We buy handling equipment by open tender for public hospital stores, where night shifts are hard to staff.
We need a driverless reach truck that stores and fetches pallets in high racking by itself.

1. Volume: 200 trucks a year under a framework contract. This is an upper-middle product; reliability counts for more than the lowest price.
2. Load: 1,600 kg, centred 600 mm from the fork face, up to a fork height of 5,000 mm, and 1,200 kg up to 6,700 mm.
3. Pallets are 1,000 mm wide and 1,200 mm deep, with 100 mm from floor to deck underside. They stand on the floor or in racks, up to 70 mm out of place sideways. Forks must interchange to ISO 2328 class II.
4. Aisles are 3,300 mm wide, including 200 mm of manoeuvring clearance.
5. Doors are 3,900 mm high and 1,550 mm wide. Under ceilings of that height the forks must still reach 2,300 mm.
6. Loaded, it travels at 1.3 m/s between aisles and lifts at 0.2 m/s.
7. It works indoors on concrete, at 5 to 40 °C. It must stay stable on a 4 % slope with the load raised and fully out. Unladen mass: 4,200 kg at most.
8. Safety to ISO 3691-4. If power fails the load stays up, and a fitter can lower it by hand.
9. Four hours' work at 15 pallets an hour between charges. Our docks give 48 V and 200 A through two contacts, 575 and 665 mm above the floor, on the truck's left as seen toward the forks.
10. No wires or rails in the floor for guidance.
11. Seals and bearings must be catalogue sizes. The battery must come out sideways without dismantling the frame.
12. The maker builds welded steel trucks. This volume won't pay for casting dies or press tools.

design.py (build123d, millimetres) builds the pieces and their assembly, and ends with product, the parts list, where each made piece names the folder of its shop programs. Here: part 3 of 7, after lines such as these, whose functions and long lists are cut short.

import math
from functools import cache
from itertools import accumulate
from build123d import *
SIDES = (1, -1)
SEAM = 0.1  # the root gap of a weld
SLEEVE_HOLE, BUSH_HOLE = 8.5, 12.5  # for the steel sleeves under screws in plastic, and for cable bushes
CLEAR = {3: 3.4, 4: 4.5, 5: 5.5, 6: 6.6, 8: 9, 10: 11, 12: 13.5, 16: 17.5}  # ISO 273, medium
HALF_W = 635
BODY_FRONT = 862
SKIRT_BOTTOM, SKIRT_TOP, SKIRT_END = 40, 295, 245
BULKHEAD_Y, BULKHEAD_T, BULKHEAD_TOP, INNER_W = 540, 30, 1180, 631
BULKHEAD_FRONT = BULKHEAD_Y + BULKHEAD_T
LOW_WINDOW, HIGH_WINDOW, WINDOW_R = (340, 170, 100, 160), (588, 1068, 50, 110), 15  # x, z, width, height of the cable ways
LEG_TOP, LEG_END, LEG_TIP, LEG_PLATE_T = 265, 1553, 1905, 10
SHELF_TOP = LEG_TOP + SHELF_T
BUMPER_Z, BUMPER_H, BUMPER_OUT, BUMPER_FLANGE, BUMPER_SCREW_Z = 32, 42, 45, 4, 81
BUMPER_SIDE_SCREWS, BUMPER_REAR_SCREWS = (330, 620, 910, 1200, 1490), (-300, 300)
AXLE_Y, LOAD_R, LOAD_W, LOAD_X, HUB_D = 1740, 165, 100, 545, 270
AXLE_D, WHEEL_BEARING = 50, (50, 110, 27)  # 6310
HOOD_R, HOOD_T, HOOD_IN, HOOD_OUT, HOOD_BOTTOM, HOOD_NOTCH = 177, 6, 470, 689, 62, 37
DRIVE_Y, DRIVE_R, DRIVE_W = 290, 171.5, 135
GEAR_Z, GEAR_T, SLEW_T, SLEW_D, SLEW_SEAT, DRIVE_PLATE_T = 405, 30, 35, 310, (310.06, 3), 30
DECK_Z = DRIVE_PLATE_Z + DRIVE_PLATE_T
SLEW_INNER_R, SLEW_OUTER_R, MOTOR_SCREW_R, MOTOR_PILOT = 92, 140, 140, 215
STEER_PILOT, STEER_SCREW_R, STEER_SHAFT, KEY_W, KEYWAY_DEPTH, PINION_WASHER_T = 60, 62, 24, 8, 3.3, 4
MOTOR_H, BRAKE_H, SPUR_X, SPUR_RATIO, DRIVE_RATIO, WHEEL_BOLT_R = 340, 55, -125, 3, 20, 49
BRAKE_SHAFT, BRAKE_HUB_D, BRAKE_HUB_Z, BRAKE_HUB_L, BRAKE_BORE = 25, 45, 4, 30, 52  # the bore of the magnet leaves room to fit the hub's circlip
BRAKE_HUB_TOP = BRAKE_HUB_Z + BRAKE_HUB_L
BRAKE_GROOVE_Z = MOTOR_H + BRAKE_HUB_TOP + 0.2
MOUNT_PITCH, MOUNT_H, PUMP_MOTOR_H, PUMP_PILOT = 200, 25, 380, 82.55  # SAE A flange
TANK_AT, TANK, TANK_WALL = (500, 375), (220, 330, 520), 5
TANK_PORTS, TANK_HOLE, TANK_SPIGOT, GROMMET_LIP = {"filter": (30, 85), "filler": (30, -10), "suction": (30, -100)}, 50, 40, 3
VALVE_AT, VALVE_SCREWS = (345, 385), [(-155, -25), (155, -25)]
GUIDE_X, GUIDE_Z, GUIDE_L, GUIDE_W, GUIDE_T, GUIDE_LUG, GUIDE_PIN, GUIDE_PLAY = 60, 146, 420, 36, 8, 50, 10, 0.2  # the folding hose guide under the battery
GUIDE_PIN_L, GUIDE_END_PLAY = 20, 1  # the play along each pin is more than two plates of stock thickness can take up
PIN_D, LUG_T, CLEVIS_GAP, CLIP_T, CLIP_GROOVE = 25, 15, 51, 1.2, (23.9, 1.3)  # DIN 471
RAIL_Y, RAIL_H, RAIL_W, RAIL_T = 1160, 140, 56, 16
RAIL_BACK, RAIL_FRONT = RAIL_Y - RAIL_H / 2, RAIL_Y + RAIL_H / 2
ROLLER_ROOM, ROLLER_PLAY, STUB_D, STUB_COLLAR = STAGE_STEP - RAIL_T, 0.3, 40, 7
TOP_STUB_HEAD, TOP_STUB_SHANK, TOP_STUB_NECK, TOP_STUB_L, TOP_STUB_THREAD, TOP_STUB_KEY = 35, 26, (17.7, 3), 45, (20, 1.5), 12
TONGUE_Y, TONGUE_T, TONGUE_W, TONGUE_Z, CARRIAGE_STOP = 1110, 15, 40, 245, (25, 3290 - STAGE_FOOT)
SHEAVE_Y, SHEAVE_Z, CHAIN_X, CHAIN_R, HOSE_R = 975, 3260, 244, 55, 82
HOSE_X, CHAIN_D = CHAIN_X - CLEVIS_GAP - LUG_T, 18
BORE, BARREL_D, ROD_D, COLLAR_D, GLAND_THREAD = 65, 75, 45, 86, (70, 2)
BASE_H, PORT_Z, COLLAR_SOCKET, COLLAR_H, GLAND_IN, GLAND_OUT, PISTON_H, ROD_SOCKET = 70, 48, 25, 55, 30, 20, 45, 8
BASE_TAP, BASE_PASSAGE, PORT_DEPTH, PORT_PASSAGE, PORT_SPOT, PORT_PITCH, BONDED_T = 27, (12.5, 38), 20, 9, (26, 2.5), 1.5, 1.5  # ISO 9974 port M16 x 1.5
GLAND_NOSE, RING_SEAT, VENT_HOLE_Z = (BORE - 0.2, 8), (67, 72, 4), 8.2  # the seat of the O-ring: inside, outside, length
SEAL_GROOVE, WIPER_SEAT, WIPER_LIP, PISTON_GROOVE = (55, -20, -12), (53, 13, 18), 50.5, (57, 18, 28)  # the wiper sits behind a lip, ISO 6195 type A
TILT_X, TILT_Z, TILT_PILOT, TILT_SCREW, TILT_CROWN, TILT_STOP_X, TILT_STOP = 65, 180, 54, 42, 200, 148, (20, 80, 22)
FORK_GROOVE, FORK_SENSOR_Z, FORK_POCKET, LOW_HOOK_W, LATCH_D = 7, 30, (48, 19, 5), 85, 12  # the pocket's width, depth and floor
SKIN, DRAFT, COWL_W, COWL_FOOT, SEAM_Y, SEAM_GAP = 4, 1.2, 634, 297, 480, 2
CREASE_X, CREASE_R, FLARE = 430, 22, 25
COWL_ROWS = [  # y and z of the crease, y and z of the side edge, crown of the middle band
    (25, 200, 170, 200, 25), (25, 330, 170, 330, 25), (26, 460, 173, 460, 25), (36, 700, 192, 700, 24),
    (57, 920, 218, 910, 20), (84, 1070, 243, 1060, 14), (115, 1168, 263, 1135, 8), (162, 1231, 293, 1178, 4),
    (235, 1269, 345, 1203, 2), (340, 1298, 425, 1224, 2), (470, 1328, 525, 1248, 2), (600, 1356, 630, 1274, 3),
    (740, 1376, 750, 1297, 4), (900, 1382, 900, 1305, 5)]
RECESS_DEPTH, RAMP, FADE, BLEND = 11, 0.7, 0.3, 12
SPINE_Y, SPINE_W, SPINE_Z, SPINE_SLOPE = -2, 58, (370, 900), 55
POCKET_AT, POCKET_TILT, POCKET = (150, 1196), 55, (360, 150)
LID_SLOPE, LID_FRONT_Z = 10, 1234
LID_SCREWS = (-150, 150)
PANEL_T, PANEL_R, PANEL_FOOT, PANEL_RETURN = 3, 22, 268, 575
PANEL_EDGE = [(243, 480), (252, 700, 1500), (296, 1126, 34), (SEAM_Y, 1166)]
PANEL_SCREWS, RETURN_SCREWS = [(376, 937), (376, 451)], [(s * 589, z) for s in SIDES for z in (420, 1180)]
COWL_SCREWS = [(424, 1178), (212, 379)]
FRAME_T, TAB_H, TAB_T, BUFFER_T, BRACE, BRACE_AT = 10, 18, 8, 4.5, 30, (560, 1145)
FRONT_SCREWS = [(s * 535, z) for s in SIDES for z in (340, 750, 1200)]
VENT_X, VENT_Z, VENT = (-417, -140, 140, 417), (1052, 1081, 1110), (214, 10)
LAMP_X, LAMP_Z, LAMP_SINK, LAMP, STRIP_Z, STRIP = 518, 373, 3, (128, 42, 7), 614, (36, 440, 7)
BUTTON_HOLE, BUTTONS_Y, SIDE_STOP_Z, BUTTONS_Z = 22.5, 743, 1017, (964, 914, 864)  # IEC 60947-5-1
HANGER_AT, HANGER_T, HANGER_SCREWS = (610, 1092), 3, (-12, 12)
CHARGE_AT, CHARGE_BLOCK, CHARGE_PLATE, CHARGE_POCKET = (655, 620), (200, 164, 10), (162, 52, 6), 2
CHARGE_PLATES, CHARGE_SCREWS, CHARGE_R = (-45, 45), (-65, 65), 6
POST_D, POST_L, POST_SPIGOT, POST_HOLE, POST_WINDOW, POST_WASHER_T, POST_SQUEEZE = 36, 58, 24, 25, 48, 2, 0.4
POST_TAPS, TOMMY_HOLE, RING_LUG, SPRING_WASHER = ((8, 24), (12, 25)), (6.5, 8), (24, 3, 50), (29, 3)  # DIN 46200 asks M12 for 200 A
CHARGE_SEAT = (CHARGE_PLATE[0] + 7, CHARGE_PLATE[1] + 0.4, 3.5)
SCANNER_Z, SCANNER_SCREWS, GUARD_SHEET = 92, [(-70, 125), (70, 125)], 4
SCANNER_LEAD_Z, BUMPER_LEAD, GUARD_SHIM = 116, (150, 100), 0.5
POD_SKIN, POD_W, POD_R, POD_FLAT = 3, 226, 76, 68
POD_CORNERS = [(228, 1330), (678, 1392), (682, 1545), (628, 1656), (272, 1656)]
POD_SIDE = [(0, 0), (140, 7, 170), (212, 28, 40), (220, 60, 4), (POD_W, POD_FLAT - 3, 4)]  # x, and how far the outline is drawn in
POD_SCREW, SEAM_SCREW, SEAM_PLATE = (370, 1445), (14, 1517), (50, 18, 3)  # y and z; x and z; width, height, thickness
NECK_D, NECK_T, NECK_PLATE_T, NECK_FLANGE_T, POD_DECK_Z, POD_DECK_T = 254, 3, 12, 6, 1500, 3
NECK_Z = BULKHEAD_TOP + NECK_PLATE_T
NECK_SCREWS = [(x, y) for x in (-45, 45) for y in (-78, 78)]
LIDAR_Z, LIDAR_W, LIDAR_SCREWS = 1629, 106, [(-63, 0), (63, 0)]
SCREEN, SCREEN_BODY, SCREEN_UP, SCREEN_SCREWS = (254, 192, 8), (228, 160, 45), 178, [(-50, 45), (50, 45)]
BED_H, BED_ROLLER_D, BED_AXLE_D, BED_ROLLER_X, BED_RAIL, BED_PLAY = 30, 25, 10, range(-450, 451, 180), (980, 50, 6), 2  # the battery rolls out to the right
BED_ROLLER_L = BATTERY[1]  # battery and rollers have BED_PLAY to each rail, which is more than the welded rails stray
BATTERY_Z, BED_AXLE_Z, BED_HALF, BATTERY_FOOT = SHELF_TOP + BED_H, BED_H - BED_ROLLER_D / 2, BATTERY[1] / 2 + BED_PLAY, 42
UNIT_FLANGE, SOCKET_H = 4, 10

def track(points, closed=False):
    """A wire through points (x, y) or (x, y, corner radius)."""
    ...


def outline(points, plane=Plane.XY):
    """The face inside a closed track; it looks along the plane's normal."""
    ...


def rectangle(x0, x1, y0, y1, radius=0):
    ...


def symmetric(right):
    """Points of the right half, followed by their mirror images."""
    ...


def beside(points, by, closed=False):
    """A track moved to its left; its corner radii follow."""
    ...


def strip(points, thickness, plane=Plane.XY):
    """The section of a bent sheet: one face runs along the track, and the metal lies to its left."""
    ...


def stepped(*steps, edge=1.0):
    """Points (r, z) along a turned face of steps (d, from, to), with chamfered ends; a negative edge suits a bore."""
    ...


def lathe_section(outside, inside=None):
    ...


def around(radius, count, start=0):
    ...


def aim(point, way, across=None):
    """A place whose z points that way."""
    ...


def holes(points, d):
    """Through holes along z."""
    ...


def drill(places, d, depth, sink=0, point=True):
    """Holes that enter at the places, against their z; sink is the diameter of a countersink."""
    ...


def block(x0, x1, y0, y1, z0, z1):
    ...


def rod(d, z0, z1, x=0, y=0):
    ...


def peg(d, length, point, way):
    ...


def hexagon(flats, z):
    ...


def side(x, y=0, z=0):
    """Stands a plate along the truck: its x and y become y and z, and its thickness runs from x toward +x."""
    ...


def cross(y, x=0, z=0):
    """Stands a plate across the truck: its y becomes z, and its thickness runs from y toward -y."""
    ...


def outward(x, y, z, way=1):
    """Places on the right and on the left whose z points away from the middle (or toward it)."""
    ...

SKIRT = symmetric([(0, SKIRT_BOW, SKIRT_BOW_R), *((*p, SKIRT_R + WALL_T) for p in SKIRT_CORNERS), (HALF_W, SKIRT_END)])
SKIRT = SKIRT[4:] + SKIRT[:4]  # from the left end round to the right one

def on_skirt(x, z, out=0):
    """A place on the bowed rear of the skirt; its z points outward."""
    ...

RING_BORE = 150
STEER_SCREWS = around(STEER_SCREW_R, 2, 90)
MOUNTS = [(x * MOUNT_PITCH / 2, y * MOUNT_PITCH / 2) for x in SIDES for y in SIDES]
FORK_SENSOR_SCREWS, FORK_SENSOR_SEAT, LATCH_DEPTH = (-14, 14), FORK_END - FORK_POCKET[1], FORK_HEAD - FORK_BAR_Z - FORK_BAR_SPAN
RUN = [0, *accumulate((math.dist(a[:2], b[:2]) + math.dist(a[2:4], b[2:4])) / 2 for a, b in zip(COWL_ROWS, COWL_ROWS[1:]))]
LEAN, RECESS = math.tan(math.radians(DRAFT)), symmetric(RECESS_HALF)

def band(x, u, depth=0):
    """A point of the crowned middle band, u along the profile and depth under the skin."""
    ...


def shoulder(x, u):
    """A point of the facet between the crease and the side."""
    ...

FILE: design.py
def normal(surface, x, u):
    return (surface(x + 0.1, u) - surface(x, u)).cross(surface(x, u + 0.1) - surface(x, u)).normalized()


def under(surface, xs, inset, first, last, hub, steps=26):
    """The solid that lies inset under a surface, lofted through sections at xs and closed at the point hub (y, z)."""
    us, sections = [first + (last - first) * k / steps for k in range(steps + 1)], []
    for x in xs:
        flat = [Vector(0, n.Y, n.Z) for u in us for n in [normal(surface, x, u)]]
        points = [surface(x, u) - n * (inset / n.length ** 2) for u, n in zip(us, flat)]
        sections.append(Wire([Edge.make_spline(points, parameters=us), Edge.make_line(points[-1], (x, *hub)), Edge.make_line((x, *hub), points[0])]))
    return Solid.make_loft(sections, ruled=len(xs) == 2)


def hull(inset, first, last, room):
    """The band and both shoulders within a room that has the drafted sides, with rounded creases."""
    body = (room & under(band, (-680, 0, 680), inset, first, last, (1500, 0))).solid()
    for s in SIDES:
        spare = block(s * 390, s * 650, -300, 1000, 210, 1600).cut(under(shoulder, sorted((s * 380, s * 660)), inset, first, last, (1600, -100)))
        body = body.cut(spare).solid()
    creases = [e for e in body.edges() if e.geom_type != GeomType.LINE and e.length > 300 and e.bounding_box().size.X < 40]
    return body.fillet(CREASE_R - inset, creases)


def cowl_side(y):
    return COWL_W - (SEAM_Y - y) * LEAN


def flank(s):
    """Turns the plane x = 0 into the drafted side of the cowl."""
    return Pos(s * COWL_W, SEAM_Y) * Rot(0, 0, -s * DRAFT) * Pos(0, -SEAM_Y)


def on_flank(s, y, z, out=0):
    return flank(s) * aim((s * out, y, z), (s, 0, 0))


def side_boss(s, inset):
    """Where the cowl flares out round a side panel; it is trimmed off along this flare."""
    edge = [(PANEL_EDGE[0][0] - 1, COWL_FOOT - 40), *PANEL_EDGE[1:3], (2 * SEAM_Y - PANEL_EDGE[2][0], 2 * PANEL_EDGE[3][1] - PANEL_EDGE[2][1])]
    flare, sections = math.radians(FLARE), []
    for out in (-11, 9):
        points = beside(edge, SEAM_GAP + (SKIN - inset) / math.sin(flare) - out / math.tan(flare))
        sections.append(outline([*points, (points[-1][0], points[0][1])], Plane.YZ.offset(s * (COWL_W + out))).outer_wire())
    return Solid.make_loft(sections, ruled=True)


def dent(place, size, radius, height, slope, inset):
    """What is taken out of the skin above a flat seat."""
    more = inset * math.tan(math.radians(slope / 2))
    with BuildPart() as part:
        with BuildSketch(Plane(place).offset(-inset)):
            RectangleRounded(size[0] + 2 * more, size[1] + 2 * more, radius + more)
        extrude(amount=height, taper=slope - 90)
        fillet(part.faces().sort_by(Axis(place))[0].edges(), BLEND + inset)
    return part.part


def recess(inset):
    """The sunken field of the band. It runs up on both sides of the shield, and fades out there."""
    out, rings, loops = Vector(0, -0.8, 0.6), [], []
    runs = [edge.length for edge in track(RECESS, closed=True).order_edges()]
    counts = [max(5, round(run / 25)) for run in runs]
    for depth in (-4, RECESS_DEPTH + SKIN + 2):
        edges = track(beside(RECESS, (depth - inset * math.hypot(1, RAMP)) / RAMP, closed=True), closed=True).order_edges()
        fade = (depth - inset * math.hypot(1, FADE)) / FADE - (depth - inset * math.hypot(1, RAMP)) / RAMP
        rings.append([band(p.X, p.Y - fade * min(1, max(0, p.Y - RUN[8]) / 80), depth) for edge, count in zip(edges, counts) for k in range(count) for p in [edge @ (k / count)]])
    steps, ends = [0, *accumulate(run / count for run, count in zip(runs, counts) for _ in range(count))], [0, *accumulate(counts)]
    for spots in ([p + out * (800 - p.dot(out)) for p in rings[0]], *rings, [p - out * p.dot(out) for p in rings[1]]):
        whole = Edge.make_spline(spots, periodic=True, parameters=steps).geom_adaptor()
        loops.append([Edge.make_spline([*spots, spots[0]][a:b + 1], tangents=[Vector(whole.DN(steps[k], 1)) for k in (a, b)], parameters=steps[a:b + 1], scale=False) for a, b in zip(ends, ends[1:])])
    walls = [Face.make_surface_from_curves(a, b) for upper, lower in zip(loops, loops[1:]) for a, b in zip(upper, lower)]
    return Solid(Shell([Face(Wire(loops[0])), *walls, Face(Wire(loops[-1]))])).cut(under(lambda x, u: band(x, u, RECESS_DEPTH), (-450, 0, 450), inset, 0, RUN[11], (2000, -100)))


def spine(inset):
    """The upright rib that carries the light strip."""
    less = inset * math.tan(math.radians(SPINE_SLOPE / 2))
    with BuildPart() as part:
        with BuildSketch(Plane.XZ.offset(-SPINE_Y - inset)):
            add(outline(rectangle(less - SPINE_W / 2, SPINE_W / 2 - less, SPINE_Z[0] + less, SPINE_Z[1] - less, 16 - less)))
        extrude(amount=-70, taper=SPINE_SLOPE - 90)
    return part.part


def blended(body, inset):
    """Rounds the sharp edges of the cowl's face: the hollow ones, then the raised ones."""
    for turn, radius in ((-1, BLEND + inset), (1, BLEND + SKIN - inset)):
        sides = {}
        for face in body.faces():
            for edge in face.edges():
                sides.setdefault(edge, []).append(face.normal_at(edge @ 0.5))
        body = body.fillet(radius, [edge for edge, normals in sides.items() if turn * normals[0].cross(normals[-1]).dot(edge % 0.5) > 0.05 and (edge @ 0.5).Y < SEAM_Y and (edge @ 0.5).Z > COWL_FOOT])
    return body


@cache
def cowl_body(inset):
    back, foot = SEAM_Y + 15, COWL_FOOT - 15
    room = Solid.extrude(outline(symmetric([(cowl_side(y) - inset, y) for y in (-50, back)]), Plane.XY.offset(foot)), (0, 0, 1200))
    bosses = Solid.extrude(outline(symmetric([(COWL_W + 1, 190), (COWL_W + 8, back)]), Plane.XY.offset(foot)), (0, 0, 1200))
    body = hull(inset, 0, RUN[11], room).cut(recess(inset)).cut(dent(POCKET_PLACE * Pos(0, 36 - POCKET[1] / 2), POCKET, 16, 50, 50, inset))
    body = body.cut(*(dent(place, (LAMP[0] + 6, LAMP[1] + 6), 11, 10, 20, inset) for place in LAMP_PLACES))
    body = blended(body.fuse(spine(inset) & block(-200, 200, -50, 200, foot + 5, 1100)).solid(), inset)
    return body.fuse(*(side_boss(s, inset) & bosses for s in SIDES)).clean().solid()


POCKET_PLACE = Pos(0, *POCKET_AT) * Rot(90 - POCKET_TILT, 0, 0)
LAMP_U = LAMP_Z - COWL_ROWS[0][1]
LAMP_PLACES = [aim(shoulder(s * LAMP_X, LAMP_U) - n * LAMP_SINK, n, Vector(0, 0, 1).cross(n)) for s in SIDES for n in [normal(shoulder, s * LAMP_X, LAMP_U)]]
LAMP_SCREWS, STRIP_SCREWS = [(-45, 0), (45, 0)], [(0, -190), (0, 190)]
STRIP_PLACE = cross(SPINE_Y, 0, STRIP_Z)
COWL_SCREW_PLACES = [on_flank(s, *p) for s in SIDES for p in COWL_SCREWS] + [cross(band(0, 100).Y, 0, SKIRT_TOP + TAB_H - 2 * SEAM)]
LENS_SCREW_PLACES = [place * Pos(*p) for place in LAMP_PLACES for p in LAMP_SCREWS] + [STRIP_PLACE * Pos(*p) for p in STRIP_SCREWS]
NECK_GAP = NECK_D + 6
COWL_HOLES = [(COWL_SCREW_PLACES, SLEEVE_HOLE), (LENS_SCREW_PLACES, CLEAR[4]), ([*LAMP_PLACES, STRIP_PLACE], 12.5), ([POCKET_PLACE], BUTTON_HOLE)]


def shelled(outer, inner, room):
    """The wall between two bodies, trimmed to a room and open where they leave it."""
    skins, mouths = [], []
    for body in (outer, inner):
        faces = (body & room).faces()
        mouths.append([f for f in faces.filter_by(GeomType.PLANE) if room.shell().distance_to(f.center()) < 0.001])
        skins += [f for f in faces if f not in mouths[-1]]
    return Solid(Shell([*skins, *(rim for f in mouths[0] for rim in f.cut(*mouths[1]).faces())]))


def make_cowl():
    with BuildPart() as part:
        add(shelled(cowl_body(0), cowl_body(SKIN), block(-COWL_W, COWL_W, -50, SEAM_Y, COWL_FOOT, 1500)))
        add(Pos(0, SEAM_Y) * Rot(0, 0, 90) * rod(NECK_GAP, 1250, 1400), mode=Mode.SUBTRACT)
        for places, d in COWL_HOLES:
            drill([p * Pos(0, 0, 1) for p in places], d, SKIN + 2, point=False)
    return part.part


LID = Pos(0, BODY_FRONT, LID_FRONT_Z + SEAM_GAP) * Rot(LID_SLOPE, 0, 0)  # the top cover stands on its sloping rim
LID_SCREW_PLACES = [aim((x, -TAB_H * LEAN, TAB_H), (0, 1, LEAN), (-1, 0, 0)) for x in LID_SCREWS]
LID_SEAM = Plane(LID.inverse() * aim((0, SEAM_Y + SEAM_GAP, 1200), (0, 1, 0), (1, 0, 0)))


@cache
def top_cover_body(inset):
    out = 15 * LEAN - inset
    room = Solid.extrude_taper(outline(symmetric([(COWL_W + out, -420), (COWL_W + out, out)]), Plane.XY.offset(-15)), (0, 0, 275), DRAFT)
    body = hull(inset, RUN[7], RUN[-1], LID * room).moved(LID.inverse())
    front = body.faces().sort_by(Axis.Y)[-1]
    return body.fillet(14 - inset, [e for e in front.edges() if e.center().Z > -10])


def make_top_cover():
    with BuildPart() as part:
        add(top_cover_body(0) & block(-700, 700, -500, 50, 0, 300))
        add(top_cover_body(SKIN), mode=Mode.SUBTRACT)
        split(bisect_by=LID_SEAM)
        add(LID.inverse() * Pos(0, SEAM_Y) * Rot(0, 0, -90) * rod(NECK_GAP, 1250, 1450), mode=Mode.SUBTRACT)
        drill([p * Pos(0, 0, 1) for p in LID_SCREW_PLACES], SLEEVE_HOLE, SKIN + 2, point=False)
    return part.part


def make_side_frame():
    with BuildPart() as part:
        extrude(outline([(198, SKIRT_TOP + SEAM), (SKIRT_END + 1, SKIRT_TOP + SEAM), (SKIRT_END + 1, LEG_TOP + SEAM), (BULKHEAD_Y - 0.3, LEG_TOP + SEAM), (BULKHEAD_Y - 0.3, 1158), (470, 1158),
                         (450, 1198, 10), (400, 1192, 10), (300, 1120, 30), (240, 800), (198, 450)]), FRAME_T)
        extrude(outline([(290, 500, 30), (490, 500, 30), (490, 890, 30), (320, 890, 30)]), FRAME_T, mode=Mode.SUBTRACT)
        holes(COWL_SCREWS + PANEL_SCREWS, 6)
    return part.part


def make_cover_tab():
    with BuildPart() as part:
        extrude(outline(symmetric([(14, 2 * SEAM - TAB_H), (14, 10, 8)])), TAB_T)
        holes([(0, 0)], 6)
    return part.part


def make_front_frame():
    half = HALF_W - PANEL_T - PANEL_R - 2
    with BuildPart() as part:
        extrude(outline(symmetric([(half - 100, LID_FRONT_Z - 70, 30), (half - 100, SHELF_TOP), (half, SHELF_TOP), (half, LID_FRONT_Z)])), FRAME_T)
        holes(FRONT_SCREWS + RETURN_SCREWS, 6)
    return part.part


def make_frame_brace():
    with BuildPart() as part:
        with BuildSketch():
            Rectangle(BRACE, BRACE)
        extrude(amount=BODY_FRONT - PANEL_T - FRAME_T - BULKHEAD_FRONT)
    return part.part


def make_side_panel():
    with BuildPart() as part:
        extrude(strip([(HALF_W, 200), (HALF_W, BODY_FRONT, PANEL_R + PANEL_T), (PANEL_RETURN, BODY_FRONT)], PANEL_T), LID_FRONT_Z)
        start = BODY_FRONT - PANEL_R - PANEL_T
        top = LID_FRONT_Z - (PANEL_R + PANEL_T) * math.tan(math.radians(LID_SLOPE))
        extrude(outline([(SKIRT_END + 1, PANEL_FOOT), (SKIRT_END + 1, COWL_FOOT), (PANEL_EDGE[0][0], COWL_FOOT), *PANEL_EDGE[1:], (start, top), (900, top), (900, PANEL_FOOT)], Plane.YZ), 700, mode=Mode.INTERSECT)
        drill([side(HALF_W, *p) for p in PANEL_SCREWS], CLEAR[6], PANEL_T)
        drill([side(HALF_W, BUTTONS_Y, SIDE_STOP_Z)], BUTTON_HOLE, PANEL_T)  # ISO 3691-4 asks for a stop button on each side
        drill([aim((x, BODY_FRONT, z), (0, 1, 0)) for x, z in RETURN_SCREWS if x > 0], CLEAR[6], PANEL_T)
    return part.part


def make_control_side_panel():
    y, z = CHARGE_AT
    with BuildPart() as part:
        add(make_side_panel().mirror(Plane.YZ))
        for points, d in (([(BUTTONS_Y, a) for a in BUTTONS_Z], BUTTON_HOLE), ([(y + a, z) for a in CHARGE_SCREWS], CLEAR[6]),
                          ([(y, z + a) for a in CHARGE_PLATES], POST_WINDOW), ([(HANGER_AT[0], HANGER_AT[1] + a) for a in HANGER_SCREWS], CLEAR[5])):
            drill([aim((-HALF_W, *p), (-1, 0, 0)) for p in points], d, PANEL_T)
    return part.part


def make_front_panel():
    with BuildPart() as part:
        with BuildSketch():
            add(outline(rectangle(2 - PANEL_RETURN, PANEL_RETURN - 2, PANEL_FOOT, LID_FRONT_Z - 2, 2)))
            with Locations(*[(x, z) for x in VENT_X for z in VENT_Z]):
                SlotOverall(*VENT, mode=Mode.SUBTRACT)
        extrude(amount=PANEL_T)
        holes(FRONT_SCREWS, CLEAR[6])
    return part.part


def make_pendant_hanger():
    with BuildPart() as part:
        extrude(strip([(-26, 28), (-26, 0, 3.5 + HANGER_T), (26, 0, 3.5 + HANGER_T), (26, 28)], HANGER_T, Plane.XZ), 21, both=True)
        holes([(0, y) for y in HANGER_SCREWS], CLEAR[5])
    return part.part


def make_charge_insulator():
    w, h, t = CHARGE_BLOCK
    with BuildPart() as part:
        with BuildSketch():
            RectangleRounded(w, h, CHARGE_R)
        extrude(amount=t)
        with BuildSketch(Plane.XY.offset(t)):
            with Locations(*[(0, y) for y in CHARGE_PLATES]):
                RectangleRounded(*CHARGE_SEAT)
        extrude(amount=-CHARGE_POCKET, mode=Mode.SUBTRACT)
        holes([(0, y) for y in CHARGE_PLATES], POST_HOLE)
        holes([(x, 0) for x in CHARGE_SCREWS], SLEEVE_HOLE)
    return part.part


def make_charging_plate():
    with BuildPart() as part:
        with BuildSketch():
            Rectangle(*CHARGE_PLATE[:2])
        extrude(amount=CHARGE_PLATE[2])
        drill([Pos(0, 0, CHARGE_PLATE[2])], CLEAR[8], CHARGE_PLATE[2], sink=18)
    return part.part


POST_NECK = CHARGE_BLOCK[2] - CHARGE_POCKET + POST_WASHER_T - POST_SQUEEZE


def make_charging_post():
    """The current passes through its end faces: the plate is screwed hard on the spigot at z = 0, and the cable's lug on the other end.
    Its shoulder holds the insulator by a rubber washer, and a tommy bar holds it while the bolt is tightened."""
    with BuildPart() as part:
        revolve(lathe_section(stepped((POST_SPIGOT, 0, POST_NECK), (POST_D, POST_NECK, POST_L), edge=0.5)))
        for place, tap in zip((Rot(180, 0, 0), Pos(0, 0, POST_L)), POST_TAPS):
            drill([place], *tap)
        drill([side(POST_D / 2, 0, POST_L / 2)], *TOMMY_HOLE)
    return part.part


SCANNER_OUT, SCANNER_H, SCANNER_FEET = 50, 82, (-20, 20)


def make_scanner_guard():
    """Its back lies on y = 0, and the shelf's underside on z = 0."""
    with BuildPart() as part:
        extrude(strip([(-88, 0), (0, 0, 5 + GUARD_SHEET), (0, SCANNER_H, 5 + GUARD_SHEET), (-88, SCANNER_H)], GUARD_SHEET, Plane.YZ), 92, both=True)
        extrude(outline(symmetric([(92, 1), (92, -14), (46, -88, 25)])), SCANNER_H, mode=Mode.INTERSECT)
        drill([cross(-GUARD_SHEET, x, z - SCANNER_Z) for x, z in SCANNER_SCREWS], CLEAR[8], GUARD_SHEET)
        drill([cross(-GUARD_SHEET, 0, SCANNER_LEAD_Z - SCANNER_Z)], BUSH_HOLE, GUARD_SHEET)
        drill([Pos(x, -SCANNER_OUT, GUARD_SHEET) for x in SCANNER_FEET], CLEAR[4], GUARD_SHEET)
    return part.part


# ---- Pod

POD = [(*p, POD_R) for p in POD_CORNERS]
SCREEN_TILT = math.degrees(math.atan2(POD[4][0] - POD[0][0], POD[4][1] - POD[0][1]))
SCREEN_PLACE = Pos(0, *POD_CORNERS[0]) * Rot(90 - SCREEN_TILT, 0, 0) * Pos(0, SCREEN_UP)
POD_SLOPE = math.degrees(math.atan2(POD[1][1] - POD[0][1], POD[1][0] - POD[0][0]))
POD_LEAN, POD_DRAFT = (POD[2][0] - POD[1][0]) / (POD[2][1] - POD[1][1]), POD_SIDE[1][1] / POD_SIDE[1][0]
POD_SEAM = aim((0, POD[1][0] + POD_LEAN * (SEAM_SCREW[1] - POD[1][1]), SEAM_SCREW[1]), (0, 1, -POD_LEAN), (1, 0, 0))
SEAM_SCREWS = [Rot(0, s * math.degrees(math.atan(POD_DRAFT)), 0) * Pos(s * SEAM_SCREW[0], 0) for s in SIDES]
POD_NOTCHES = [  # a place on the rim whose y runs along the wall and whose z points out; half widths and depths
    (SCREEN_PLACE, [(SCREEN_BODY[1] / 2 + 1, 0), (SCREEN_BODY[1] / 2 + 1, SCREEN_BODY[0] / 2 + 1)]),
    (Pos(0, SEAM_Y, POD[4][1]), [(LIDAR_W / 2 + 1, 0), (LIDAR_W / 2 + 1, LIDAR_W / 2 + 1)]),
    (Pos(0, SEAM_Y, POD[0][1] + (SEAM_Y - POD[0][0]) * math.tan(math.radians(POD_SLOPE))) * Rot(180 + POD_SLOPE, 0, 0), [(131, 0), (131, 56), (57, 130)])]


@cache
def pod_body(inset):
    """The right half: its flank is swept round the outline of the flat side."""
    wall = beside([(-12, -0.6), *POD_SIDE[1:], (POD_W, POD_FLAT + 2)], inset)
    core = beside(POD, POD_FLAT + 2, closed=True)
    path = Plane.YZ * track(core, closed=True)
    start, along = path.position_at(0), path.tangent_at(0)
    inward = Vector(0, -along.Z, along.Y)
    plane = Plane(start - inward * (POD_FLAT + 2), x_dir=(1, 0, 0), z_dir=Vector(1, 0, 0).cross(inward))
    with BuildPart() as part:
        sweep(outline([(-12, wall[0][1]), *wall[1:], (-12, POD_FLAT + 2)], plane), path)
        extrude(outline(core, Plane.YZ.offset(-12)), POD_W - inset + 12)
    return part.part


def make_pod_shell():
    with BuildPart() as part:
        add(pod_body(0) & block(0.3, 300, 0, 1000, 1000, 2000))
        add(pod_body(POD_SKIN), mode=Mode.SUBTRACT)
        for place, notch in POD_NOTCHES:
            points = [(x, y) for y, x in symmetric([(notch[0][0], -5), *notch[1:]])]
            extrude(outline(points, Plane(place)), 25, both=True, mode=Mode.SUBTRACT)
        drill([side(POD_W, *POD_SCREW), POD_SEAM * SEAM_SCREWS[0] * Pos(0, 0, 1)], CLEAR[5], POD_SKIN + 2)
    return part.part


def make_left_pod_shell():
    with BuildPart() as part:
        add(make_pod_shell().mirror(Plane.YZ))
    return part.part


def make_seam_plate():
    """It joins the halves of the pod behind their front seam."""
    width, height, thickness = SEAM_PLATE
    top = -POD_SKIN * math.hypot(1, POD_DRAFT)
    edge = top - POD_DRAFT * width / 2
    with BuildPart() as part:
        extrude(strip([(width / 2, edge), (0, top, 3.5 + thickness), (-width / 2, edge)], thickness, Plane.XZ), height / 2, both=True)
        drill(SEAM_SCREWS, 5, POD_SKIN + thickness + 1)
    return part.part


def make_neck_plate():
    with BuildPart() as part:
        extrude(outline(rectangle(-140, 140, -135, 135, 30)), NECK_PLATE_T)
        holes([(0, -10)], 70)
        holes(NECK_SCREWS, 8)
    return part.part


def make_neck_flange():
    with BuildPart() as part:
        add(rod(NECK_D - 2 * NECK_T - 0.3, 0, NECK_FLANGE_T))
        holes([(0, -10)], 70)
        holes(NECK_SCREWS, CLEAR[8])
    return part.part


def make_neck():
    with BuildPart() as part:
        with BuildSketch():
            Circle(NECK_D / 2)
            Circle(NECK_D / 2 - NECK_T, mode=Mode.SUBTRACT)
        extrude(amount=POD_DECK_Z - POD_DECK_T - NECK_Z)
    return part.part


def make_pod_deck():
    half, y = POD_W - POD_SKIN, POD_SCREW[0] - SEAM_Y
    with BuildPart() as part:
        extrude(strip([(half, -72), (half, 0, 3.5 + POD_DECK_T), (-half, 0, 3.5 + POD_DECK_T), (-half, -72)], POD_DECK_T, Plane.XZ), 140, both=True)
        extrude(outline(symmetric([(half + 1, -140), (half + 1, y + 40), (half - 20, y + 40), (140, 140, 20)]), Plane.XY.offset(-80)), 90, mode=Mode.INTERSECT)
        holes([(0, 0)], 212)
        drill(outward(half, y, POD_SCREW[1] - POD_DECK_Z), CLEAR[5], POD_DECK_T)
    return part.part


def make_lidar_bridge():
    height = LIDAR_Z - POD_DECK_Z
    with BuildPart() as part:
        extrude(strip([(116, -height), (116, 0, 3.5 + POD_DECK_T), (-116, 0, 3.5 + POD_DECK_T), (-116, -height)], POD_DECK_T, Plane.XZ), 50, both=True)
        holes(LIDAR_SCREWS, CLEAR[5])
        holes([(0, 0)], 40)
    return part.part


SCREEN_BACK = SCREEN_PLACE * Pos(0, 0, -SCREEN_BODY[2])


def make_screen_bracket():
    top = (SCREEN_BACK * Pos(0, 65)).position
    heel = top.Y - (top.Z - POD_DECK_Z) * math.tan(math.radians(SCREEN_TILT))
    with BuildPart() as part:
        extrude(strip([(top.Y, top.Z), (heel, POD_DECK_Z, 3.5 + POD_DECK_T), (SEAM_Y - 118, POD_DECK_Z)], POD_DECK_T, Plane.YZ), 70, both=True)
        drill([SCREEN_BACK * Pos(*p) for p in SCREEN_SCREWS], CLEAR[5], POD_DECK_T)
    return part.part


# ---- Standard parts

HEX = {5: (8, 3.5, 4.7), 6: (10, 4, 5.2), 8: (13, 5.3, 6.8), 10: (16, 6.4, 8.4), 12: (18, 7.5, 10.8), 16: (24, 10, 14.8)}  # across flats, head, nut
CAP_HEAD = {3: (5.5, 2.5), 4: (7, 3), 5: (8.5, 4), 6: (10, 5), 8: (13, 6), 10: (16, 8), 12: (18, 10), 16: (24, 14)}  # diameter, key
BUTTON_HEAD = {4: 7.6, 5: 9.5, 6: 10.5, 8: 14}
CAP, BOLT, BUTTON, SUNK = "ISO4762", "ISO4017", "ISO7380", "ISO10642"


@cache
def screw(kind, d, length):
    shank = [(0, -length), (d / 2 - 0.5, -length), (d / 2, 0.5 - length)]
    head = {CAP: lambda: [(d / 2, 0), (CAP_HEAD[d][0] / 2, 0), (CAP_HEAD[d][0] / 2, 0.9 * d), (CAP_HEAD[d][0] / 2 - 0.1 * d, d), (0, d)],
            BOLT: lambda: [(d / 2, 0), (0, 0)],
            BUTTON: lambda: [(d / 2, 0), (BUTTON_HEAD[d] / 2, 0), (BUTTON_HEAD[d] / 2, 0.1 * d), (0.4 * d, 0.55 * d), (0, 0.55 * d)],
            SUNK: lambda: [(d / 2, -0.62 * d), (1.12 * d, 0), (0, 0)]}[kind]()
    with BuildPart() as part:
        revolve(outline(shank + head, Plane.XZ))
        if kind == BOLT:
            extrude(hexagon(HEX[d][0], 0), HEX[d][1])
        else:
            extrude(hexagon(CAP_HEAD[d][1] if kind == CAP else 0.62 * d, head[-1][1]), -0.4 * d, mode=Mode.SUBTRACT)
    part.part.label = f"{kind} M{d}x{length}"
    return part.part


@cache
def nut(d, locking=False):
    with BuildPart() as part:
        extrude(hexagon(HEX[d][0], 0), HEX[d][2])
        if locking:
            add(rod(HEX[d][0] - 2, HEX[d][2], HEX[d][2] + 0.3 * d))
        holes([(0, 0)], d)
    part.part.label = f"{'ISO7040' if locking else 'ISO4032'} M{d}"
    return part.part


def ring(*steps, bore=()):
    """A plain turned body of steps (d, from, to), with a bore of such steps."""
    with BuildPart() as part:
        revolve(lathe_section(stepped(*steps, edge=0), stepped(*bore, edge=0) if bore else None))
    return part.part


def sleeve(length):
    return ring((SLEEVE_HOLE - 0.2, -length, 0), bore=[(6.2, -length, 0)])


def make_cable_bush():
    return ring((BUSH_HOLE + 0.3, -HOOD_T, 0), (17, 0, 2), bore=[(6.2, -HOOD_T, 2)])


def make_edge_guard():
    _, _, w, h = HIGH_WINDOW
    with BuildPart() as part:
        for out, z0, z1, mode in ((3, -2, 0, Mode.ADD), (0.2, 0, BULKHEAD_T, Mode.ADD), (3, BULKHEAD_T, BULKHEAD_T + 2, Mode.ADD), (-2, -2, BULKHEAD_T + 2, Mode.SUBTRACT)):
            with BuildSketch(Plane.XY.offset(z0)):
                RectangleRounded(w + 2 * out, h + 2 * out, WINDOW_R + out)
            extrude(amount=z1 - z0, mode=mode)
    return part.part


GUIDE_GRIP, GUIDE_CLIP = 2 * GUIDE_T + GUIDE_END_PLAY, (8, 16, 1)  # DIN 6799: groove, outside, thickness

def make_guide_pin():
    groove = -GUIDE_GRIP - GUIDE_CLIP[2] - 0.05
    return ring((GUIDE_PIN, -GUIDE_PIN_L, groove), (GUIDE_CLIP[0], groove, -GUIDE_GRIP), (GUIDE_PIN, -GUIDE_GRIP, 0), (18, 0, 3))


def make_guide_clip():
    groove, outside, thickness = GUIDE_CLIP
    with BuildPart() as part:
        add(rod(outside, 0, thickness))
        holes([(0, 0)], groove)
        add(block(-outside, 0, -3.3, 3.3, 0, thickness), mode=Mode.SUBTRACT)
    return part.part


def make_bed_axle():
    half = BED_HALF + BED_RAIL[2]
    return ring((BED_AXLE_D, -half, 10 - BED_HALF), (14, 10 - BED_HALF, BED_HALF - 10), (BED_AXLE_D, BED_HALF - 10, half))


def make_bed_roller():
    half, inner = BED_ROLLER_L / 2, BED_HALF - 9.95
    return ring((BED_ROLLER_D, -half, half), bore=[(BED_AXLE_D + 0.1, -half, -inner), (20, -inner, inner), (BED_AXLE_D + 0.1, inner, half)])


def make_grease_nipple():
    with BuildPart() as part:
        add(ring((8, -6, 0), (5, 0, 7), (6.5, 7, 10)))
        extrude(hexagon(9, 0), 3.5)
    return part.part


def make_tilt_stop_screw():
    """Its head meets the lower cross plate if the fork tips are pushed up past full tilt."""
    d, length, thread = TILT_STOP
    with BuildPart() as part:
        add(ring((16, -thread, 0), (d, 0, length), (30, length, length + 14)))
        extrude(hexagon(10, length + 14), -8, mode=Mode.SUBTRACT)
    return part.part


def make_pin_clip():
    with BuildPart() as part:
        add([rod(29, 0, CLIP_T, 0, -0.5), block(-5.5, 5.5, 11, 16.4, 0, CLIP_T)])
        holes([(0, 0)], CLIP_GROOVE[0])
        holes([(s * 3.2, 14.2) for s in SIDES], 2)
        add(block(-1, 1, 0, 20, 0, CLIP_T), mode=Mode.SUBTRACT)
    return part.part


def make_wheel_bearing_inner():
    bore, _, width = WHEEL_BEARING
    return ring((69, 0, 8), (78, 8, width - 8), (69, width - 8, width), bore=[(bore, 0, width)])


def make_wheel_bearing_outer():
    _, outside, width = WHEEL_BEARING
    return ring((outside, 0, width), bore=[(69.1, 0, 7.95), (78.1, 7.95, width - 7.95), (69.1, width - 7.95, width)])


def tyre(radius, width, bore):
    with BuildPart() as part:
        revolve(outline([(bore / 2, 0), (radius - 14, 0), (radius, 6, 5), (radius, width - 6, 5), (radius - 14, width), (bore / 2, width)], Plane.XZ))
    return part.part


def make_load_tyre():
    return tyre(LOAD_R, LOAD_W, HUB_D + 0.04)


def make_drive_tyre():
    return tyre(DRIVE_R, DRIVE_W, HUB_D)


def roller_hub(d, start):
    """The inner part of a combined roller; its small axial roller runs on the web."""
    with BuildPart() as part:
        add(ring((d, start, 19), (d + 6, 19, 29), (d, 29, 40)))
        add(peg(12, 16, (-8, 0, ROLLER_ROOM - ROLLER_PLAY - 6), (1, 0, 0)))
    return part.part


def roller_ring(outside, hub):
    return ring((outside, 8, 39), bore=[(hub + 0.1, 8, 18.95), (hub + 6.1, 18.95, 29.05), (hub + 0.1, 29.05, 39)])


@cache
def make_roller_hub():
    with BuildPart() as part:
        add(roller_hub(66, STUB_COLLAR))
        add(rod(45, STUB_COLLAR, STUB_COLLAR + 26.5), mode=Mode.SUBTRACT)
    return part.part


TOP_HUB_THREAD = (TOP_STUB_SHANK - RAIL_T + 1.5, TOP_STUB_L - RAIL_T + 2.5)


def make_top_roller_hub():
    with BuildPart() as part:
        add(roller_hub(46, 0))
        add(ring((PIN_D, 0, TOP_HUB_THREAD[0]), (TOP_STUB_THREAD[0], *TOP_HUB_THREAD)), mode=Mode.SUBTRACT)
    return part.part


def make_sheave_hub():
    half = CLEVIS_GAP / 2 - 0.2
    return ring((40, -half, -15), (54, -15, 15), (40, 15, half), bore=[(PIN_D, -half, half)])


def make_chain_sheave():
    tread, flange = 2 * CHAIN_R - CHAIN_D - 0.4, 2 * CHAIN_R + 8
    return ring((flange, -22, -17), (tread, -17, 17), (flange, 17, 22), bore=[(40.1, -22, -15.05), (54.1, -15.05, 15.05), (40.1, 15.05, 22)])


ANCHOR_H, ANCHOR_STUD, ANCHOR_NECK = 76, 79, 30


def make_chain_anchor():
    """Its thread runs on above the plate, so that two nuts set the chain's length. A full nut takes the pull, and a self-locking one secures it."""
    with BuildPart() as part:
        add([rod(16, -ANCHOR_STUD, ANCHOR_NECK), block(-15, 15, -11, 11, ANCHOR_NECK, ANCHOR_H), peg(8, 36, (-18, 0, ANCHOR_H - 12), (1, 0, 0))])
    return part.part


PLUG_L = TONGUE_Y - RAIL_BACK - 0.2


def make_wear_plug():
    with BuildPart() as part:
        add(rod(16, -PLUG_L, 0))
        extrude(hexagon(8, 0), -6, mode=Mode.SUBTRACT)
    return part.part


def make_burst_valve():
    with BuildPart() as part:
        add(ring((16, -13.5, 0), (14, 0, 30)))
        extrude(hexagon(22, 0), 12)
        holes([(0, 0)], PORT_PASSAGE)
    return part.part


def make_vent_screw():
    with BuildPart() as part:
        add(ring((6, -7, 0), (11, 0, 1.5), (5, 1.5, 10)))
        extrude(hexagon(8, 0), 5.5)
    return part.part


def make_cable_lug():
    width, thickness, reach = RING_LUG
    with BuildPart() as part:
        extrude(outline(rectangle(-width / 2, width / 2, -width / 2, width, 8)), thickness)
        add(peg(15, 30, (0, reach, thickness + 6), (0, -1, 0)))
        holes([(0, 0)], 13)
    return part.part


def make_gland_ring():
    with BuildPart() as part:
        Torus(RING_SEAT[0] / 2 + 1.5, 1.5)
    return part.part


def make_piston_seal():
    d, low, high = PISTON_GROOVE
    return ring((BORE + 1, low + 0.2, high - 0.2), bore=[(d - 0.6, low + 0.2, high - 0.2)])


def make_wiper():
    d, low, high = WIPER_SEAT
    return ring((d + 0.3, low, high), (WIPER_LIP - 1, high, GLAND_OUT + 2), bore=[(ROD_D - 0.3, low, GLAND_OUT + 2)])


def make_lock_plunger():
    with BuildPart() as part:
        add(ring((LATCH_D, -LATCH_DEPTH - 11, 4 - LATCH_DEPTH), (16, 4 - LATCH_DEPTH, 0), (8, 0, 16), (22, 16, 28)))
        extrude(hexagon(19, 0), 7)
    return part.part


def rubber_mount(height, tapped_top):
    with BuildPart() as part:
        add(ring((8, -8, 0), (40, 0, height)))
        if tapped_top:
            drill([Pos(0, 0, height)], 8, 14)
    return part.part


def make_bumper():
    path = track([(-HALF_W, LEG_END - 3), *SKIRT[1:-1], (HALF_W, LEG_END - 3)])
    top, mid = BUMPER_Z + BUMPER_H, BUMPER_Z + BUMPER_H / 2
    section = [(0, BUMPER_Z), (BUMPER_OUT, BUMPER_Z, 17), (BUMPER_OUT, mid + 6, 6), (BUMPER_OUT - 16, mid + 10), (BUMPER_OUT - 18, top, 5), (BUMPER_FLANGE, top), (BUMPER_FLANGE, BUMPER_SCREW_Z + 7), (0, BUMPER_SCREW_Z + 7)]
    with BuildPart() as part:
        sweep(outline(section, Plane((-HALF_W, LEG_END - 3, 0), x_dir=(-1, 0, 0), z_dir=(0, 1, 0))), path)
        drill([p * Pos(0, 0, 0.1) for p in BUMPER_SCREWS], CLEAR[5], BUMPER_FLANGE + 0.2)
    return part.part


BUMPER_SCREWS = [p for y in BUMPER_SIDE_SCREWS for p in outward(HALF_W + BUMPER_FLANGE, y, BUMPER_SCREW_Z)] + [on_skirt(x, BUMPER_SCREW_Z, BUMPER_FLANGE) for x in BUMPER_REAR_SCREWS]


# ---- Bought drive units

SPUR_Z, BEVEL_X, WHEEL_FLANGE, WHEEL_DISC = (357, 379), (-165, -143), (-72, -52), 14
SPUR_PINION = -2 * SPUR_X / (SPUR_RATIO + 1)
AXLE = Pos(0, 0, DRIVE_R) * Plane.YZ.location


def make_gear_case():
    wheel = SPUR_PINION * SPUR_RATIO
    with BuildPart() as part:
        add([rod(290, 348, GEAR_Z), rod(RING_BORE - 0.06, GEAR_Z, GEAR_Z + GEAR_T + 5), rod(wheel + 20, 348, 390, SPUR_X)])
        extrude(outline(rectangle(-190, -78, -62, 62, 25), Plane.XY.offset(DRIVE_R)), 350 - DRIVE_R)
        add(AXLE * rod(230, -190, -78))
        add([peg(22, 8, (-190, 0, z), (-1, 0, 0)) for z in (90, 250)])  # drain and fill plugs
        add([rod(SPUR_PINION + 5, SPUR_Z[0] - 0.1, SPUR_Z[1] + 0.1), rod(wheel + 4, SPUR_Z[0] - 0.1, SPUR_Z[1] + 0.1, SPUR_X), rod(34, SPUR_Z[0], 450), rod(34, 240, 385, SPUR_X),
             AXLE * rod(198, BEVEL_X[0] - 0.1, -104), AXLE * rod(60.1, -180, -70)], mode=Mode.SUBTRACT)
        drill([Pos(*p, GEAR_Z) for p in around(SLEW_INNER_R, 8)], 10, 22, point=False)
    return part.part


def make_input_pinion():
    with BuildPart() as part:
        add(ring((SPUR_PINION - 0.1, *SPUR_Z), (33.9, SPUR_Z[1], 438)))
        extrude(hexagon(22.1, 438), -38, mode=Mode.SUBTRACT)
    return part.part


def make_countershaft():
    with BuildPart() as part:
        revolve(lathe_section([(13, 243), (16.95, 266), *stepped((33.9, 268, SPUR_Z[0]), (SPUR_PINION * SPUR_RATIO - 0.1, *SPUR_Z), (33.9, SPUR_Z[1], 384), edge=0)]))
    return part.part


def make_wheel_shaft():
    with BuildPart() as part:
        add(ring((60, -179, BEVEL_X[0]), (192, *BEVEL_X), (60, BEVEL_X[1], WHEEL_FLANGE[0]), (130, *WHEEL_FLANGE), (60, WHEEL_FLANGE[1], -40)))
        drill([Pos(*p, WHEEL_FLANGE[1]) for p in around(WHEEL_BOLT_R, 5)], 12, 20)
    return part.part


def make_drive_rim():
    half, disc = DRIVE_W / 2, WHEEL_FLANGE[1]
    with BuildPart() as part:
        add(ring((HUB_D, -half, half), bore=[(HUB_D - 20, -half, disc), (60.2, disc, disc + WHEEL_DISC), (HUB_D - 20, disc + WHEEL_DISC, half)]))
        holes(around(WHEEL_BOLT_R, 5), CLEAR[12])
    return part.part


def make_slewing_inner():
    with BuildPart() as part:
        add(ring((222, 0, 12), (234, 12, 24), (222, 24, SLEW_T - 5), bore=[(RING_BORE, 0, SLEW_T - 5)]))
        holes(around(SLEW_INNER_R, 8), CLEAR[10])
    return part.part


def make_slewing_outer():
    with BuildPart() as part:
        add(ring((SLEW_D, 5, SLEW_T), bore=[(222.1, 5, 11.95), (234.1, 11.95, 24.05), (222.1, 24.05, SLEW_T)]))
        holes(around(SLEW_OUTER_R, 6), 12)
    return part.part


SHIELD_H, MOTOR_LUG_T, BRAKE_SCREW_R, SHAFT_ENCODER_SCREWS = 70, 16, 72, [(-36, 0), (36, 0)]
TERMINALS, FEEDBACK_DOWN = (-40, 0, 40), 175


def motor_body(height):
    """The frame of an upright motor up to its top shield, with tie rods, and toward -x three terminals and the socket of its encoder and thermistor."""
    with BuildPart() as part:
        add(ring((232, 0, 50), (216, 50, height - SHIELD_H)))
        add([rod(7, 50, height - SHIELD_H, *p) for p in around(111, 4, 22)])
        add(block(-128, -90, -60, 60, height - 150, height - 90))
        add([*(peg(18, 14, (-128, y, height - 120), (-1, 0, 0)) for y in TERMINALS), peg(16, 22, (-100, 0, height - FEEDBACK_DOWN), (-1, 0, 0))])
    return part.part


def end_shield(height):
    with BuildPart() as part:
        add(rod(232, height - SHIELD_H, height))
        with PolarLocations(116, 20):
            add(block(-10, 10, -7, 7, height - SHIELD_H + 12, height - 12), mode=Mode.SUBTRACT)
    return part.part


def make_drive_motor():
    with BuildPart() as part:
        add([motor_body(MOTOR_H), rod(MOTOR_PILOT - 0.1, -6, 0)])
        with PolarLocations(MOTOR_SCREW_R, 4, 45):
            add([rod(26, 0, MOTOR_LUG_T), block(-30, 0, -13, 13, 0, MOTOR_LUG_T)])
        holes(around(MOTOR_SCREW_R, 4, 45), CLEAR[10])
        holes([(0, 0)], 30.1)
        add(rod(130, 39.9, MOTOR_H - SHIELD_H), mode=Mode.SUBTRACT)
    return part.part


def make_drive_motor_shield():
    with BuildPart() as part:
        add(end_shield(MOTOR_H))
        holes([(0, 0)], 30.1)
        drill([Pos(*p, MOTOR_H) for p in around(BRAKE_SCREW_R, 3, 90)], 8, 20)
    return part.part


def make_drive_rotor():
    """Its upper end has a shoulder, a DIN 6885 key and a DIN 471 groove for the brake's hub."""
    seat, shoulder, land, end = BRAKE_SHAFT - 0.02, MOTOR_H + BRAKE_HUB_Z, BRAKE_GROOVE_Z + CLIP_GROOVE[1], MOTOR_H + BRAKE_H - 5
    with BuildPart() as part:
        add(ring((30, 440 - DECK_Z, 40), (128, 40, MOTOR_H - SHIELD_H - 0.1), (30, MOTOR_H - SHIELD_H - 0.1, shoulder),
                 (seat, shoulder, BRAKE_GROOVE_Z), (CLIP_GROOVE[0], BRAKE_GROOVE_Z, land), (seat, land, end), (12, end, MOTOR_H + BRAKE_H + 20)))
        chamfer(part.edges().filter_by_position(Axis.Z, end - 0.1, end + 0.1).sort_by(SortBy.LENGTH)[-1], 1)
        add(block(0, BRAKE_SHAFT / 2 + KEYWAY_DEPTH - 0.3, 0.02 - KEY_W / 2, KEY_W / 2 - 0.02, shoulder + 2.5, shoulder + BRAKE_HUB_L - 2.5))
        extrude(hexagon(22, 440 - DECK_Z), -38)
    return part.part


def make_drive_brake():
    with BuildPart() as part:
        add(ring((170, 0, 10), (160, 10, 18), (170, 18, BRAKE_H), bore=[(126, 0, 18), (BRAKE_BORE, 18, BRAKE_H)]))
        add(peg(14, 14, (0, -82, 36), (0, -1, 0)))
        holes(around(BRAKE_SCREW_R, 3, 90), CLEAR[8])
        drill([Pos(*p, BRAKE_H) for p in SHAFT_ENCODER_SCREWS], 4, 12)
    return part.part


def make_brake_disc():
    """Its hub slips over the shaft's key by hand, down to the shoulder, and a circlip keeps it there."""
    with BuildPart() as part:
        add(ring((124, BRAKE_HUB_Z, 17.7), (BRAKE_HUB_D, 17.7, BRAKE_HUB_TOP)))  # the disc floats on the hub's splines; both are drawn as one
        holes([(0, 0)], BRAKE_SHAFT)
        add(block(0, BRAKE_SHAFT / 2 + KEYWAY_DEPTH, -KEY_W / 2, KEY_W / 2, BRAKE_HUB_Z, BRAKE_HUB_TOP), mode=Mode.SUBTRACT)  # DIN 6885
    return part.part


def make_shaft_encoder():
    with BuildPart() as part:
        extrude(outline(rectangle(-43, 43, -14, 14, 6)), 4)
        add([rod(58, 0, 38), peg(12, 14, (0, -26, 22), (0, -1, 0))])
        add(rod(12.2, 0, 24), mode=Mode.SUBTRACT)
        holes(SHAFT_ENCODER_SCREWS, CLEAR[4])
    return part.part


STEER_FLANGE_T, STEER_MOTOR_H, STEER_SENSOR_H = 12, 270, 70


def flanged_unit(*steps):
    """A housing that drops into the drive plate, with the bore of its shaft and a socket on top."""
    top = steps[-1][2]
    with BuildPart() as part:
        extrude(outline(rectangle(-24, 24, -STEER_SCREW_R - 12, STEER_SCREW_R + 12, 20)), STEER_FLANGE_T)
        add([ring((STEER_PILOT - 0.1, -DRIVE_PLATE_T, 0), *steps), rod(20, top, top + SOCKET_H)])
        add(ring((30.1, -DRIVE_PLATE_T, 19.9), (44, 19.9, 40.1)), mode=Mode.SUBTRACT)
        holes(STEER_SCREWS, CLEAR[8])
    return part.part


def make_steering_motor():
    return flanged_unit((100, 0, 110), (92, 110, 125), (98, 125, 230), (92, 230, 240), (80, 240, STEER_MOTOR_H))


def make_steering_sensor():
    return flanged_unit((66, 0, STEER_SENSOR_H))


@cache
def make_pinion_shaft():
    seat = GEAR_Z + GEAR_T - DECK_Z
    with BuildPart() as part:
        add(ring((STEER_SHAFT - 0.02, seat - GEAR_T + 0.5, seat), (30, seat, 20), (43, 20, 40)))
        add(block(0, STEER_SHAFT / 2 + KEYWAY_DEPTH - 0.3, 0.02 - KEY_W / 2, KEY_W / 2 - 0.02, seat - GEAR_T + 3, seat - 2))
        drill([Pos(0, 0, seat - GEAR_T + 0.5) * Rot(180, 0, 0)], 8, 20)
    return part.part


PUMP_FLANGE_T, PUMP_SCREWS, PUMP_PORT_Z = 14, [(-53.2, 0), (53.2, 0)], -120  # SAE A


def make_pump_motor():
    with BuildPart() as part:
        extrude(outline(rectangle(-120, 120, -120, 120, 20)), PUMP_FLANGE_T)
        add(motor_body(PUMP_MOTOR_H).rotate(Axis.Z, 90))
        holes(MOUNTS, CLEAR[8])
        add([rod(PUMP_PILOT + 0.05, 0, 7), rod(16, 0, 36)], mode=Mode.SUBTRACT)
        drill([Pos(*p) * Rot(180, 0, 0) for p in PUMP_SCREWS], 10, 22)
    return part.part


def make_gear_pump():
    with BuildPart() as part:
        extrude(outline(rectangle(-66, 66, -44, 44, 30)), -PUMP_FLANGE_T)
        extrude(outline(rectangle(-40, 40, -48, 48, 14)), -165)
        add([rod(PUMP_PILOT, 0, 6), rod(15.9, 0, 32), peg(36, 22, (0, -48, PUMP_PORT_Z), (0, -1, 0)), peg(26, 22, (40, 0, PUMP_PORT_Z), (1, 0, 0))])
        drill([Pos(*p) for p in PUMP_SCREWS], CLEAR[10], PUMP_FLANGE_T, point=False)
    return part.part


GROMMET_H = TANK_WALL + 2 * GROMMET_LIP


def make_tank_grommet():
    return ring((TANK_HOLE + 5, -GROMMET_H, GROMMET_LIP - GROMMET_H), (TANK_HOLE + 0.6, GROMMET_LIP - GROMMET_H, -GROMMET_LIP), (TANK_HOLE + 10, -GROMMET_LIP, 0), bore=[(TANK_SPIGOT - 1, -GROMMET_H, 0)])


def tank_fitting(inside, *steps):
    """It stands on its grommet, and a bead under the grommet keeps it in."""
    return ring((TANK_SPIGOT - 6, -inside, -GROMMET_H - 4), (TANK_SPIGOT + 2, -GROMMET_H - 4, -GROMMET_H), (TANK_SPIGOT, -GROMMET_H, 0), *steps)


def make_return_filter():
    with BuildPart() as part:
        add([tank_fitting(400, (90, 0, 88), (76, 88, 100)), peg(22, 20, (-42, 0, 25), (-1, 0, 0))])
    return part.part


def make_suction_strainer():
    with BuildPart() as part:
        add([tank_fitting(480, (54, 0, 62)), peg(34, 24, (0, -20, 38), (0, -1, 0))])
    return part.part


VALVE_BLOCK, VALVE_PORTS, VALVE_DRAIN = (340, 110, 80), {"reach out": -45, "reach in": 5, "lift": 45, "aux out": 85, "aux in": 115}, 135
VALVE_SECTIONS, COIL_H, PRESSURE_SENSOR_H, HOLDING_H, LOWERING_H, CAVITY = (-10, 45, 100), 62, 62, 76, 265, (20, 30)  # the cavities of the cartridges: ISO 7789, M20 x 1.5
GAUGE_PORT, HOLDING_PORT, LOWERING_PORT = (aim((x, VALVE_BLOCK[1] / 2, VALVE_BLOCK[2] / 2), (0, 1, 0)) for x in (-150, -110, -62))  # the gauge port: ISO 9974, M12 x 1.5
VALVE_INLET = aim((-VALVE_BLOCK[0] / 2, 5, VALVE_BLOCK[2] / 2), (-1, 0, 0))


def make_valve_bank():
    """Three spring-centred sections with two coils each; one rail over the coils joins their leads in a plug.
    The lift line leaves through the holding valve; the pressure sensor and the lowering valve lie on the load's side of it."""
    w, h, t = VALVE_BLOCK
    with BuildPart() as part:
        add(block(-w / 2, w / 2, -h / 2, h / 2, 0, t))
        add([peg(36, COIL_H, (x, h / 2, z), (0, 1, 0)) for x in VALVE_SECTIONS for z in (t / 4, 3 * t / 4)] + [peg(22, 18, (VALVE_DRAIN, h / 2, t / 2), (0, 1, 0))])
        add(block(VALVE_SECTIONS[0] - 10, VALVE_SECTIONS[-1] + 10, h / 2 + COIL_H - 5, h / 2 + COIL_H + 12, t / 4, 3 * t / 4))
        add([VALVE_INLET * rod(20, 0, 14), *(peg(20, 14, (x, -h / 2, 55), (0, -1, 0)) for x in VALVE_PORTS.values())])
        drill([GAUGE_PORT], 12, 14)
        drill([HOLDING_PORT, LOWERING_PORT], *CAVITY)
        holes(VALVE_SCREWS, CLEAR[10])
    return part.part


def cartridge(*steps):
    """A screw-in valve; its hexagon seats at z = 0."""
    with BuildPart() as part:
        add(ring((CAVITY[0], 4 - CAVITY[1], 0), *steps))
        extrude(hexagon(27, 0), 12)
    return part.part


def make_holding_valve():
    return cartridge((16, 0, 14), (36, 14, HOLDING_H - 12), (14, HOLDING_H - 12, HOLDING_H))


def make_lowering_valve():
    """Its handwheel stands above the tank, behind the window of the right side frame."""
    return cartridge((14, 0, LOWERING_H - 15), (50, LOWERING_H - 15, LOWERING_H))
